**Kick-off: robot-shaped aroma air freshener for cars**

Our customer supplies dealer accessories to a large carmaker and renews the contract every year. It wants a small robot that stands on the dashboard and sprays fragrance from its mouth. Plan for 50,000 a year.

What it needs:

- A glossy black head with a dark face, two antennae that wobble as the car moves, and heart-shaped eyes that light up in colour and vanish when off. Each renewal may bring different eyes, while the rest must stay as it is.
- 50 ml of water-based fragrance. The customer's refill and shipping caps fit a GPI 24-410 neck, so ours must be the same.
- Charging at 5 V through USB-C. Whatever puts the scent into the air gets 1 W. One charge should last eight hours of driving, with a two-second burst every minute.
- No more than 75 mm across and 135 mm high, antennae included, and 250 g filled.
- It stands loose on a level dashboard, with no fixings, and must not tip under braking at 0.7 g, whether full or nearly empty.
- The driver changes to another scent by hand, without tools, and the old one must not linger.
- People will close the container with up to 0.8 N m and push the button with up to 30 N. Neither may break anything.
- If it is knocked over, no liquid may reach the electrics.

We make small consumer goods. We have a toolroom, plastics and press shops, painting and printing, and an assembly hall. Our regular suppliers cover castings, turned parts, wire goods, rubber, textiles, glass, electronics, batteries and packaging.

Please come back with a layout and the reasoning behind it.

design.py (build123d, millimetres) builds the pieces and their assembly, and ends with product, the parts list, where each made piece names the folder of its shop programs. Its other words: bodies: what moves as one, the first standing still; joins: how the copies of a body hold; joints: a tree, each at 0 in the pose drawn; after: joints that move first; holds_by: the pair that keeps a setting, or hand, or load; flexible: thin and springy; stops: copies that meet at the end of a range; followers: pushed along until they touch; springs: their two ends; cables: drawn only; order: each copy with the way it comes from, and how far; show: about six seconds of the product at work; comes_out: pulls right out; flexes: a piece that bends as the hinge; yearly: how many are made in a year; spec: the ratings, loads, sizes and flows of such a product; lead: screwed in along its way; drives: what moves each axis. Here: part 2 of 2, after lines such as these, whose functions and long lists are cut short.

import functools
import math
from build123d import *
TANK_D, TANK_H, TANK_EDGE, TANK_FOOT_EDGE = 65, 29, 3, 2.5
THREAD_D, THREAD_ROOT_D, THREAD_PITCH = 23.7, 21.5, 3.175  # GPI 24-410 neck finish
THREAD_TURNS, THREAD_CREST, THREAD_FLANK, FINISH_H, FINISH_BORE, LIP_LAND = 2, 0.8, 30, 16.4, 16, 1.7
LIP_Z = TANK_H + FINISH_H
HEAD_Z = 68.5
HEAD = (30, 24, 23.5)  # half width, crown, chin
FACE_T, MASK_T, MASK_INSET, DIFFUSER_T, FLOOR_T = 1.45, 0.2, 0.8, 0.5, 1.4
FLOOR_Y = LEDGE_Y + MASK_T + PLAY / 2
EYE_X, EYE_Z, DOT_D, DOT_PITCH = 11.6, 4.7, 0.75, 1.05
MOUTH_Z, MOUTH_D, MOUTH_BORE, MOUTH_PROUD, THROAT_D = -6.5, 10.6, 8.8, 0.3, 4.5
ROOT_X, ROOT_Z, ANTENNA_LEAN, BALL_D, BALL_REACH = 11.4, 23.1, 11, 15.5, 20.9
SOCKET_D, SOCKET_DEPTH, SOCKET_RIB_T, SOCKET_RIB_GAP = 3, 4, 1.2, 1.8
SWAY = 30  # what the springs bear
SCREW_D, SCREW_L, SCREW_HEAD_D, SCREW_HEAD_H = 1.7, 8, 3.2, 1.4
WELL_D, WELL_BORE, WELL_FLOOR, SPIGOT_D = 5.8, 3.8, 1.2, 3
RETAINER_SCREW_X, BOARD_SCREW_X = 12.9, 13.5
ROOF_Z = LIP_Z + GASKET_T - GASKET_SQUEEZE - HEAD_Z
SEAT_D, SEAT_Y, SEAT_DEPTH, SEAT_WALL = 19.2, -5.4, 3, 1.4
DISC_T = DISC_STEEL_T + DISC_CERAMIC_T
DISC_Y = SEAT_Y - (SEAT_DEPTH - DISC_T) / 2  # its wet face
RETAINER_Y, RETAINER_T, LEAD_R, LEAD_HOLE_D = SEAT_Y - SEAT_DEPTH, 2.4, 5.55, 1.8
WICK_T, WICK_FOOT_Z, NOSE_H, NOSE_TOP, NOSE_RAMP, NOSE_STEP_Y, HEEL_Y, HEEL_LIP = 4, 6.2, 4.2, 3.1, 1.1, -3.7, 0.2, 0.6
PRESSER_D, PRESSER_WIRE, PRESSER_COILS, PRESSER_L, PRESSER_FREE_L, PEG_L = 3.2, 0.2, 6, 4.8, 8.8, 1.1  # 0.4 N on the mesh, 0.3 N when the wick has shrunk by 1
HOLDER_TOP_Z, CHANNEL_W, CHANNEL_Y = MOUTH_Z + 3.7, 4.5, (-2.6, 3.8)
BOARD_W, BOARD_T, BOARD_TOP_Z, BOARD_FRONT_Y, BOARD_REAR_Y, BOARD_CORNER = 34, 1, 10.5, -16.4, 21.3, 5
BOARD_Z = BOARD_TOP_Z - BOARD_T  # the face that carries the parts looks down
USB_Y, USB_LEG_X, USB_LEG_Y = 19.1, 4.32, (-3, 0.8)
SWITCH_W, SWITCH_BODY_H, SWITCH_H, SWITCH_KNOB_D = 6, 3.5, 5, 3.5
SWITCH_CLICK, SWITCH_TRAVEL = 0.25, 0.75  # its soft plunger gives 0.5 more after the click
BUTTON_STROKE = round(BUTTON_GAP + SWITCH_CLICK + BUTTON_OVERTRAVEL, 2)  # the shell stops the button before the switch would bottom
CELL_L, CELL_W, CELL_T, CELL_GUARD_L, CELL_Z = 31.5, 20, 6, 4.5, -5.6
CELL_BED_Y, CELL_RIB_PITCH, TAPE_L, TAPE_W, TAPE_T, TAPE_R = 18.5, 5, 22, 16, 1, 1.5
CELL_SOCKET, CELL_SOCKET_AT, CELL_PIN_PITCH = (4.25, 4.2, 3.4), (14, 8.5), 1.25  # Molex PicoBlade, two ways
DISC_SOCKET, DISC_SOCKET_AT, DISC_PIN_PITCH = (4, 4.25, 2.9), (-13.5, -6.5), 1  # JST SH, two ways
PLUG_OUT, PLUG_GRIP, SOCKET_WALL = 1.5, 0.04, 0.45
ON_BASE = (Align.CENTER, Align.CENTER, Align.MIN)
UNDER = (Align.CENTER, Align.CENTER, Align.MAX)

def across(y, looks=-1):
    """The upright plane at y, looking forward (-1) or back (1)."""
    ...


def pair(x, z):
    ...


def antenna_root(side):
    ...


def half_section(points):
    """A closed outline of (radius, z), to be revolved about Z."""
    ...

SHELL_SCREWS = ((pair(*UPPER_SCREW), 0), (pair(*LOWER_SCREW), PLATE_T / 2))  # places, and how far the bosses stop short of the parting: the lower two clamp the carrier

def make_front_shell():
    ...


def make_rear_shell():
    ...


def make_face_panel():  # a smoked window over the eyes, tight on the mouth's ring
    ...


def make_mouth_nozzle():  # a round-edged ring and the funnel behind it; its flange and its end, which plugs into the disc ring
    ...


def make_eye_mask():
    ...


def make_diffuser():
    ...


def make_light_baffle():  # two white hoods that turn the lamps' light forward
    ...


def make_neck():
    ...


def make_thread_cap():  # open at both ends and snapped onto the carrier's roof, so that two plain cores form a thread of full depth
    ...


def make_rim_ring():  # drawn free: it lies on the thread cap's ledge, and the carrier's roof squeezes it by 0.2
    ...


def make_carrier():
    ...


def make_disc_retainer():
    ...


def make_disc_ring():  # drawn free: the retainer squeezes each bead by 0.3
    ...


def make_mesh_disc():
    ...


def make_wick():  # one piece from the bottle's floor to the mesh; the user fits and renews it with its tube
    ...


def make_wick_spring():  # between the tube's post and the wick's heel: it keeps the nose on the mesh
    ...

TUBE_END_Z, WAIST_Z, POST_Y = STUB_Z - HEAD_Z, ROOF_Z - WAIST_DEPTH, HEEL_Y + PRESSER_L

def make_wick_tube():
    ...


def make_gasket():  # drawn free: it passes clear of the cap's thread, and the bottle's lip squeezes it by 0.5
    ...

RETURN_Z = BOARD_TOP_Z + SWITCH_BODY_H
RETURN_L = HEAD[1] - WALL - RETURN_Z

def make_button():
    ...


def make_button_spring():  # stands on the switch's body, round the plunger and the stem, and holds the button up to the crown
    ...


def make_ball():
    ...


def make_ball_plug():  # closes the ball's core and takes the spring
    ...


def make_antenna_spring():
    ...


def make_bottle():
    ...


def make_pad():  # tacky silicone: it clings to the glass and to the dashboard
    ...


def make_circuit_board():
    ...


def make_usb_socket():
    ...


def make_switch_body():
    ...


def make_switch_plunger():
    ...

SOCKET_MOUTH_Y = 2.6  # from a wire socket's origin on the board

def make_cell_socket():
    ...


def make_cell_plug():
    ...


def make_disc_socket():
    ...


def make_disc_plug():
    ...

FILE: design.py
def make_cell():
    with BuildPart() as cell:
        with Locations((-CELL_GUARD_L / 2, 0)):
            Box(CELL_L - CELL_GUARD_L, CELL_W, CELL_T, align=ON_BASE)
        fillet(cell.edges().filter_by(Axis.X), 0.3 * CELL_T)
        fillet(cell.faces().sort_by(Axis.X)[0].edges(), 0.12 * CELL_T)
        with Locations(((CELL_L - CELL_GUARD_L) / 2, 0, CELL_T / 2)):  # its protection board, under tape
            Box(CELL_GUARD_L, CELL_W - 1.5, 3.6)
    return cell.part


def make_cell_tape():
    with BuildPart() as tape:
        with BuildSketch():
            RectangleRounded(TAPE_L, TAPE_W, TAPE_R)
        extrude(amount=TAPE_T)
    return tape.part


def make_screw():
    with BuildPart() as screw:
        head, shank = SCREW_HEAD_D / 2, SCREW_D / 2
        revolve(half_section([(0, -SCREW_L), (0.15, -SCREW_L), (shank, 0.8 * SCREW_D - SCREW_L), (shank, 0), (head, 0), (head, 0.8), (head - 0.5, SCREW_HEAD_H), (0, SCREW_HEAD_H)]))
        with Locations((0, 0, SCREW_HEAD_H)):  # cross recess
            Box(1.8, 0.4, 0.8, align=UNDER, mode=Mode.SUBTRACT)
            Box(0.4, 1.8, 0.8, align=UNDER, mode=Mode.SUBTRACT)
    return screw.part


if __name__ == "__main__":
    head = Pos(0, 0, HEAD_Z)
    on_board = head * Location((0, 0, BOARD_Z), (0, 180, 0))
    on_switch = head * Pos(0, 0, BOARD_TOP_Z)
    at_cell_socket = on_board * Location((-CELL_SOCKET_AT[0], CELL_SOCKET_AT[1], 0), (0, 0, 90))
    at_disc_socket = on_board * Location((-DISC_SOCKET_AT[0], DISC_SOCKET_AT[1], 0), (0, 0, -90))
    roots = [head * antenna_root(side) for side in (-1, 1)]

    def forward(y, x=0.0, z=0.0, looks=-1):
        return head * Pos(x, 0, z) * across(y, looks).location

    diffuser, screw, spring, ball, ball_plug = make_diffuser(), make_screw(), make_antenna_spring(), make_ball(), make_ball_plug()
    assembly = Compound(children=[
        Location() * make_bottle(),  # Bottle-1
        Location() * make_pad(),  # Anti-slip pad-1
        head * make_front_shell(),  # Front shell-1
        head * make_rear_shell(),  # Rear shell-1
        head * make_neck(),  # Neck-1
        head * make_face_panel(),  # Face panel-1
        head * make_mouth_nozzle(),  # Mouth nozzle-1
        forward(FLOOR_Y) * make_eye_mask(),  # Eye mask-1
        *[forward(FLOOR_Y + DIFFUSER_T, x, z) * diffuser for x, z in pair(EYE_X, EYE_Z)],  # Light diffuser
        head * make_light_baffle(),  # Light baffle-1
        head * make_carrier(),  # Carrier-1
        head * make_thread_cap(),  # Thread cap-1
        head * Pos(0, 0, ROOF_Z) * make_rim_ring(),  # Rim ring-1
        forward(DISC_Y, z=MOUTH_Z) * make_mesh_disc(),  # Mesh disc-1
        forward(SEAT_Y - SEAT_DEPTH / 2, z=MOUTH_Z) * make_disc_ring(),  # Disc ring-1
        forward(RETAINER_Y, z=MOUTH_Z) * make_disc_retainer(),  # Disc retainer-1
        head * make_wick(),  # Wick-1
        forward(POST_Y, z=MOUTH_Z) * make_wick_spring(),  # Wick spring-1
        head * make_wick_tube(),  # Wick tube-1
        head * Pos(0, 0, ROOF_Z) * make_gasket(),  # Bottle gasket-1
        on_board * Pos(0, 0, -BOARD_T) * make_circuit_board(),  # Circuit board-1
        on_board * Pos(0, USB_Y) * make_usb_socket(),  # USB socket-1
        on_switch * make_switch_body(),  # Switch body-1
        on_switch * make_switch_plunger(),  # Switch plunger-1
        at_cell_socket * make_cell_socket(),  # Cell socket-1
        at_cell_socket * make_cell_plug(),  # Cell plug-1
        at_disc_socket * make_disc_socket(),  # Disc socket-1
        at_disc_socket * make_disc_plug(),  # Disc plug-1
        forward(CELL_BED_Y, z=CELL_Z) * make_cell_tape(),  # Cell tape-1
        forward(CELL_BED_Y - TAPE_T, z=CELL_Z) * make_cell(),  # Cell-1
        head * Pos(0, 0, HEAD[1]) * make_button(),  # Button-1
        head * Pos(0, 0, RETURN_Z) * make_button_spring(),  # Button spring-1
        *[root * Pos(0, 0, -SOCKET_DEPTH) * spring for root in roots],  # Antenna spring
        *[root * Location((0, 0, BALL_REACH), (0, 0, 90)) * ball for root in roots],  # Ball
        *[root * Pos(0, 0, BALL_REACH) * ball_plug for root in roots],  # Ball plug
        *[forward(RETAINER_Y - RETAINER_T, x, z) * screw for x, z in pair(RETAINER_SCREW_X, MOUTH_Z)],  # Screw
        *[head * Pos(x, y, BOARD_TOP_Z) * screw for x, y in pair(BOARD_SCREW_X, 0)],  # Screw
        *[forward(short + WELL_FLOOR, x, z, 1) * screw for spots, short in SHELL_SCREWS for x, z in spots],  # Screw
    ])


def in_head(x, y, z):
    return [x, y, HEAD_Z + z]


def antenna_axis(side):
    return [side * math.sin(math.radians(ANTENNA_LEAN)), 0, math.cos(math.radians(ANTENNA_LEAN))]


def disc_lead(side, colour):
    """40 long: out through ring and retainer, under the left eye's hood, and round the cheek into the plug."""
    out, cheek_x, bend_r = side * DISC_PIN_PITCH / 2, -23, 2.6
    low, high, run_y, plug_y = MOUTH_Z + LEAD_R, BOARD_Z - DISC_SOCKET[2] / 2, RETAINER_Y - RETAINER_T - bend_r - out, DISC_SOCKET_AT[1] + out
    way = [((out, DISC_Y - DISC_T, low), [0, -1, 0]), ((out, RETAINER_Y - RETAINER_T, low), [0, -1, 0]), ((-bend_r - 0.5, run_y, low), [-1, 0, 0]), ((cheek_x + 5, run_y, low), [-1, 0, 0]),
           ((cheek_x, (run_y + plug_y) / 2 + out, (low + high) / 2 - out), [0, 0.6, 0.8]), ((DISC_SOCKET_AT[0] - SOCKET_MOUTH_Y - PLUG_OUT, plug_y, high), [1, 0, 0])]
    return {"d": 0.7, "finish": colour, "through": [["head", in_head(*point), heading] for point, heading in way]}


def cell_lead(side, colour):
    """50 long: the loop in the right cheek lets the back come off before the plug is pulled."""
    out, cheek_x, loop_y, loop_r = side * CELL_PIN_PITCH / 2, 23, -4, 4.2
    cell_y, plug_y, high = CELL_BED_Y - TAPE_T - CELL_T / 2, CELL_SOCKET_AT[1], BOARD_Z - CELL_SOCKET[2] / 2
    low, x = high - 2 * loop_r, cheek_x + out
    way = [((CELL_L / 2, cell_y + out, low), [1, 0, 0]), ((x, cell_y - 7, low), [0, -1, 0]), ((x, loop_y, low), [0, -1, 0]), ((x, loop_y - loop_r, low + loop_r), [0, 0, 1]),
           ((x, loop_y, high), [0, 1, 0]), ((x, plug_y - 5, high), [0, 1, 0]), ((CELL_SOCKET_AT[0] + SOCKET_MOUTH_Y + PLUG_OUT, plug_y + out, high), [-1, 0, 0])]
    return {"d": 1, "finish": colour, "through": [["head", in_head(*point), heading] for point, heading in way]}


def copies(name, *numbers):
    return [f"{name}-{n}" for n in numbers]


GLOSS = "black plastic"
SWITCH = "tactile switch 6 x 6 x 5, surface mount, 2.6 N, soft plunger with overtravel"
UP, DOWN, AHEAD, BEHIND = [0, 0, 1], [0, 0, -1], [0, -1, 0], [0, 1, 0]

product = {
    "name": "Robot-shaped fragrance diffuser",
    "yearly": 50000,
    "pieces": {
        "Bottle": {"bought": "smoked glass bottle 50 ml, 65 x 45, neck finish 24-410", "material": "glass", "finish": "#5a6480 smoked clear glass", "grams": 106},
        "Anti-slip pad": {"folder": "anti_slip_pad", "material": "silicone", "finish": "clear"},
        "Front shell": {"folder": "front_shell", "material": "ABS", "finish": GLOSS},
        "Rear shell": {"folder": "rear_shell", "material": "ABS", "finish": GLOSS},
        "Neck": {"folder": "neck", "material": "ABS", "finish": GLOSS},
        "Face panel": {"folder": "face_panel", "material": "copolyester", "finish": "#101014 smoked clear plastic"},
        "Mouth nozzle": {"folder": "mouth_nozzle", "material": "PP", "finish": GLOSS},
        "Eye mask": {"folder": "eye_mask", "material": "aluminium 3003-H14", "finish": "black paint"},
        "Light diffuser": {"folder": "light_diffuser", "material": "PET", "finish": "#fff2c0 plastic"},
        "Light baffle": {"folder": "light_baffle", "material": "ABS", "finish": "white plastic"},
        "Carrier": {"folder": "carrier", "material": "PP-GF30", "finish": "dark grey plastic"},
        "Thread cap": {"folder": "thread_cap", "material": "PP", "finish": "dark grey plastic"},
        "Rim ring": {"folder": "rim_ring", "material": "silicone", "finish": "white rubber"},
        "Mesh disc": {"bought": "piezo mesh atomiser disc 16 mm, 107 kHz, 2.7 nF, 100 ohm, 7 um holes, 1.5 W, glazed electrode, two leads", "material": "stainless steel 316", "finish": "stainless steel", "grams": 0.9},
        "Disc ring": {"folder": "disc_ring", "material": "silicone", "finish": "black rubber"},
        "Disc retainer": {"folder": "disc_retainer", "material": "PP-GF30", "finish": "black plastic"},
        "Wick": {"folder": "wick", "material": "felt", "finish": "white felt"},
        "Wick spring": {"folder": "wick_spring", "material": "stainless spring steel 301", "finish": "stainless steel"},
        "Wick tube": {"folder": "wick_tube", "material": "PP", "finish": "grey plastic"},
        "Bottle gasket": {"folder": "bottle_gasket", "material": "silicone", "finish": "white rubber"},
        "Circuit board": {"folder": "circuit_board", "material": "FR4", "finish": "green"},
        "USB socket": {"bought": "USB Type-C receptacle, 6 pins, power only, 5 V 3 A", "material": "stainless steel 304", "finish": "nickel", "grams": 0.5},
        "Switch body": {"bought": SWITCH, "material": "pa6", "finish": "black plastic", "grams": 0.25},
        "Switch plunger": {"bought": SWITCH, "material": "pom", "finish": "grey plastic", "grams": 0.034},
        "Cell socket": {"bought": "PicoBlade 1.25 mm header, 2 ways, side entry, 1 A", "material": "pa6", "finish": "ivory plastic", "grams": 0.1},
        "Cell plug": {"bought": "PicoBlade 1.25 mm crimp plug, 2 ways, keyed, 1 A", "material": "pa6", "finish": "white plastic", "grams": 0.05},
        "Disc socket": {"bought": "JST SH 1.0 mm header, 2 ways, side entry, 1 A", "material": "pa6", "finish": "ivory plastic", "grams": 0.1},
        "Disc plug": {"bought": "JST SH 1.0 mm crimp plug, 2 ways, keyed, 1 A", "material": "pa6", "finish": "white plastic", "grams": 0.05},
        "Cell tape": {"folder": "cell_tape", "material": "foam", "finish": "grey foam"},
        "Cell": {"bought": "lithium polymer pouch cell 602030, 3.7 V, 300 mAh, with protection board, leads", "material": "foil pouch, lithium polymer", "finish": "silver foil", "grams": 7.7},
        "Button": {"folder": "button", "material": "ABS", "finish": GLOSS},
        "Button spring": {"folder": "button_spring", "material": "stainless spring steel 301", "finish": "stainless steel"},
        "Antenna spring": {"folder": "antenna_spring", "material": "stainless spring steel 301", "finish": "stainless steel", "flexible": True},
        "Ball": {"folder": "ball", "material": "ABS", "finish": GLOSS},
        "Ball plug": {"folder": "ball_plug", "material": "ABS", "finish": GLOSS},
        "Screw": {"bought": "TAPPING 1.7x8"},
    },
    "bodies": {
        "bottle": ["Bottle-1", "Anti-slip pad-1"],
        "head": [f"{name}-1" for name in ("Front shell", "Rear shell", "Neck", "Face panel", "Mouth nozzle", "Eye mask", "Light baffle", "Carrier", "Thread cap", "Rim ring", "Mesh disc", "Disc ring", "Disc retainer", "Circuit board",
                                          "USB socket", "Switch body", "Cell socket", "Cell plug", "Disc socket", "Disc plug", "Cell tape", "Cell", "Button spring")] + copies("Light diffuser", 1, 2) + copies("Screw", *range(1, 9)),
        "wick": ["Wick tube-1", "Wick-1", "Wick spring-1", "Bottle gasket-1"],
        "button": ["Button-1"],
        "plunger": ["Switch plunger-1"],
        "left antenna": ["Antenna spring-1", "Ball plug-1", "Ball-1"],
        "right antenna": ["Antenna spring-2", "Ball plug-2", "Ball-2"],
    },
    "joins": [
        ["Bottle-1", "Anti-slip pad-1", "rests"],
        ["Face panel-1", "Front shell-1", "glue"],  # on the ledge round the mask; mask and diffusers lie shut in between it and the baffle
        ["Mouth nozzle-1", "Face panel-1", "press"],  # its flange is trapped between mask and shell
        ["Light baffle-1", "Front shell-1", "glue"],
        ["Thread cap-1", "Carrier-1", "snap"],  # a bead 0.5 deep, round the roof from slot to slot
        ["Neck-1", "Thread cap-1", "press"],
        ["Button-1", "Circuit board-1", "snap"],
        ["Wick tube-1", "Carrier-1", "snap"],
        ["Cell tape-1", "Rear shell-1", "glue"],
        ["Cell-1", "Cell tape-1", "glue"],
        *[[part, "Circuit board-1", "solder"] for part in ("USB socket-1", "Switch body-1", "Cell socket-1", "Disc socket-1")],
        ["Cell plug-1", "Cell socket-1", "press"],
        ["Disc plug-1", "Disc socket-1", "press"],  # both plugs hold by their makers' friction locks
        ["Wick-1", "Wick tube-1", "press"],
        ["Bottle gasket-1", "Wick tube-1", "press"],
        *[[f"{a}-{n}", f"{b}-{n}", "glue"] for n in (1, 2) for a, b in (("Ball plug", "Ball"), ("Antenna spring", "Ball plug"))],
        *[[f"Antenna spring-{n}", "Front shell-1", "glue"] for n in (1, 2)],
    ],
    "joints": [
        {"name": "bottle thread", "type": "screw", "on": "bottle", "moves": "head", "at": [0, 0, LIP_Z], "axis": UP, "pitch": THREAD_PITCH, "range": [0, 360 * THREAD_TURNS], "comes_out": True},
        {"name": "wick insertion", "type": "slide", "on": "head", "moves": "wick", "at": in_head(0, 0, ROOF_Z), "axis": DOWN, "range": [0, HOLDER_TOP_Z - ROOF_Z], "comes_out": True,
         "after": {"bottle thread": 360 * THREAD_TURNS}, "holds_by": ["Wick tube-1", "Carrier-1"]},
        {"name": "button", "type": "slide", "on": "head", "moves": "button", "at": in_head(0, 0, HEAD[1]), "axis": DOWN, "range": [0, BUTTON_STROKE]},
        {"name": "switch", "type": "slide", "on": "head", "moves": "plunger", "at": in_head(0, 0, BOARD_TOP_Z + SWITCH_H), "axis": DOWN, "range": [0, SWITCH_TRAVEL]},
        *[{"name": f"{name} antenna", "type": "hinge", "on": "head", "moves": f"{name} antenna", "at": in_head(side * ROOT_X, 0, ROOT_Z), "axis": BEHIND, "range": [-SWAY, SWAY],
           "flexes": f"Antenna spring-{n}"} for n, name, side in ((1, "left", -1), (2, "right", 1))],
    ],
    "drives": [],  # no axis has a motor: the only actuator is the piezo disc, which moves by micrometres
    "stops": [
        {"joint": "bottle thread", "at": 0, "between": ["Bottle gasket-1", "Bottle-1"]},
        {"joint": "wick insertion", "at": 0, "between": ["Wick tube-1", "Carrier-1"]},
        {"joint": "button", "at": 0, "between": ["Button-1", "Front shell-1"]},
        {"joint": "button", "at": BUTTON_STROKE, "between": ["Button-1", "Rear shell-1"]},
        {"joint": "switch", "at": SWITCH_TRAVEL, "between": ["Switch plunger-1", "Switch body-1"]},
    ],
    "followers": [{"joint": "switch", "between": ["Switch plunger-1", "Button-1"], "toward": -1}],
    "springs": [{"copy": "Button spring-1", "from": ["head", in_head(0, 0, RETURN_Z)], "to": ["button", in_head(0, 0, RETURN_Z + RETURN_L)]},
                {"copy": "Wick spring-1", "from": ["wick", in_head(0, POST_Y, MOUTH_Z)], "to": ["wick", in_head(0, HEEL_Y, MOUTH_Z)]}],
    # Rails: VBUS, 5 V 0.15 A from the USB-C socket, feeds the charger. VBAT, 3.7 V 0.66 A in bursts (0.81 A at 3 V) from the cell through its protection board and the PicoBlade plug, feeds all else; a step-up converter on the board makes 5 V of it for the disc's driver.
    # Mesh disc: about 100 V peak to peak, 1 W at 107 kHz from the MOSFET and its tapped step-up coil, through the SH plug. Lamps, button, vibration switch and thermistor are on the board.
    # The controller's program, which tunes the driver, times the bursts and stops on a long press, is left out
    "cables": [disc_lead(-1, "black pvc"), disc_lead(1, "red pvc"), cell_lead(-1, "black pvc"), cell_lead(1, "red pvc")],
    "order": [
        {"group": "atomiser", "steps": [{"put": ["Mesh disc-1"]}, {"put": ["Disc ring-1"], "from": AHEAD, "travel": 5}]},
        {"group": "board", "steps": [
            {"put": ["Circuit board-1"]},
            {"put": ["USB socket-1", "Cell socket-1", "Disc socket-1"], "from": DOWN, "travel": 6},
            {"put": ["Switch body-1", "Switch plunger-1"], "from": UP, "travel": 6}]},
        {"group": "core", "steps": [
            {"put": ["Thread cap-1"]},
            {"put": ["Rim ring-1"], "from": UP, "travel": 6},
            {"put": ["Carrier-1"], "from": UP, "travel": 6},
            {"put": ["@atomiser"], "from": AHEAD, "travel": 12},
            {"put": ["Disc retainer-1"], "from": AHEAD, "travel": 10},
            {"put": copies("Screw", 1, 2), "from": AHEAD, "travel": 12},
            {"put": ["@board"], "from": UP, "travel": 10},
            {"put": copies("Screw", 3, 4), "from": UP, "travel": 12},
            {"put": ["Disc plug-1"], "from": [-1, 0, 0], "travel": 14},
            {"put": ["Neck-1"], "from": DOWN, "travel": 20},
            {"put": ["Button spring-1"], "from": UP, "travel": 5},
            {"put": ["Button-1"], "from": UP, "travel": 16}]},
        {"group": "back", "steps": [{"put": ["Rear shell-1"]}, {"put": ["Cell tape-1"], "from": AHEAD, "travel": 22}, {"put": ["Cell-1"], "from": AHEAD, "travel": 22}]},
        *[{"group": f"antenna {n}", "steps": [{"put": [f"Ball-{n}"]}, {"put": [f"Ball plug-{n}"], "from": [-v for v in antenna_axis(side)], "travel": 8},
                                              {"put": [f"Antenna spring-{n}"], "from": [-v for v in antenna_axis(side)], "travel": 8}]} for n, side in ((1, -1), (2, 1))],
        {"group": "wick", "steps": [{"put": ["Wick tube-1"]}, {"put": ["Wick-1"], "from": UP, "travel": 62},
                                    {"put": ["Wick spring-1"], "path": [[0, -PEG_L, 0], [0, 0, 8]]}, {"put": ["Bottle gasket-1"], "from": DOWN, "travel": 45}]},
        {"group": "head", "steps": [
            {"put": ["Front shell-1"]},
            {"put": ["Mouth nozzle-1"], "from": AHEAD, "travel": 15},
            {"put": ["Eye mask-1"], "from": AHEAD, "travel": 6},
            {"put": ["Face panel-1"], "from": AHEAD, "travel": 6},
            {"put": copies("Light diffuser", 1, 2), "from": BEHIND, "travel": 25},
            {"put": ["Light baffle-1"], "from": BEHIND, "travel": 25},
            {"put": ["@core"], "from": BEHIND, "travel": 25},
            *[{"put": [f"@antenna {n}"], "from": BEHIND, "travel": 12} for n in (1, 2)],  # glued to the front shell only, so that the back still comes off
            {"put": ["Cell plug-1"], "from": [1, 0, 0], "travel": 20},
            {"put": ["@back"], "from": BEHIND, "travel": 28},
            {"put": copies("Screw", 5, 6, 7, 8), "from": BEHIND, "travel": 32},
            {"put": ["@wick"], "from": DOWN, "travel": 40}]},
        {"put": ["Anti-slip pad-1"]},
        {"put": ["Bottle-1"], "from": UP, "travel": 5},
        {"put": ["@head"], "from": UP, "travel": 45, "lead": THREAD_PITCH, "at": [0, 0, LIP_Z]},
    ],
    "show": [
        {"move": {"bottle thread": 360 * THREAD_TURNS}, "seconds": 1.1},
        {"move": {"wick insertion": 5}, "seconds": 0.3},
        {"move": {"wick insertion": 0}, "seconds": 0.3},
        {"move": {"bottle thread": 0}, "seconds": 1.1},
        {"move": {"button": BUTTON_STROKE}, "seconds": 0.3},
        {"light": True, "seconds": 0.6},
        {"move": {"button": 0}, "seconds": 0.2},
        *[{"move": {"left antenna": angle, "right antenna": angle}, "seconds": 0.45} for angle in (24, -22, 14, -7, 0)],
    ],
    "spec": {
        "size": [TANK_D, TANK_D, None], "volts": 5, "watts": 1,
        "grams": 165,
        "loads": [{"joint": "bottle thread", "newton_metres": 0.8}, {"joint": "button", "newtons": 30}],
    },
}
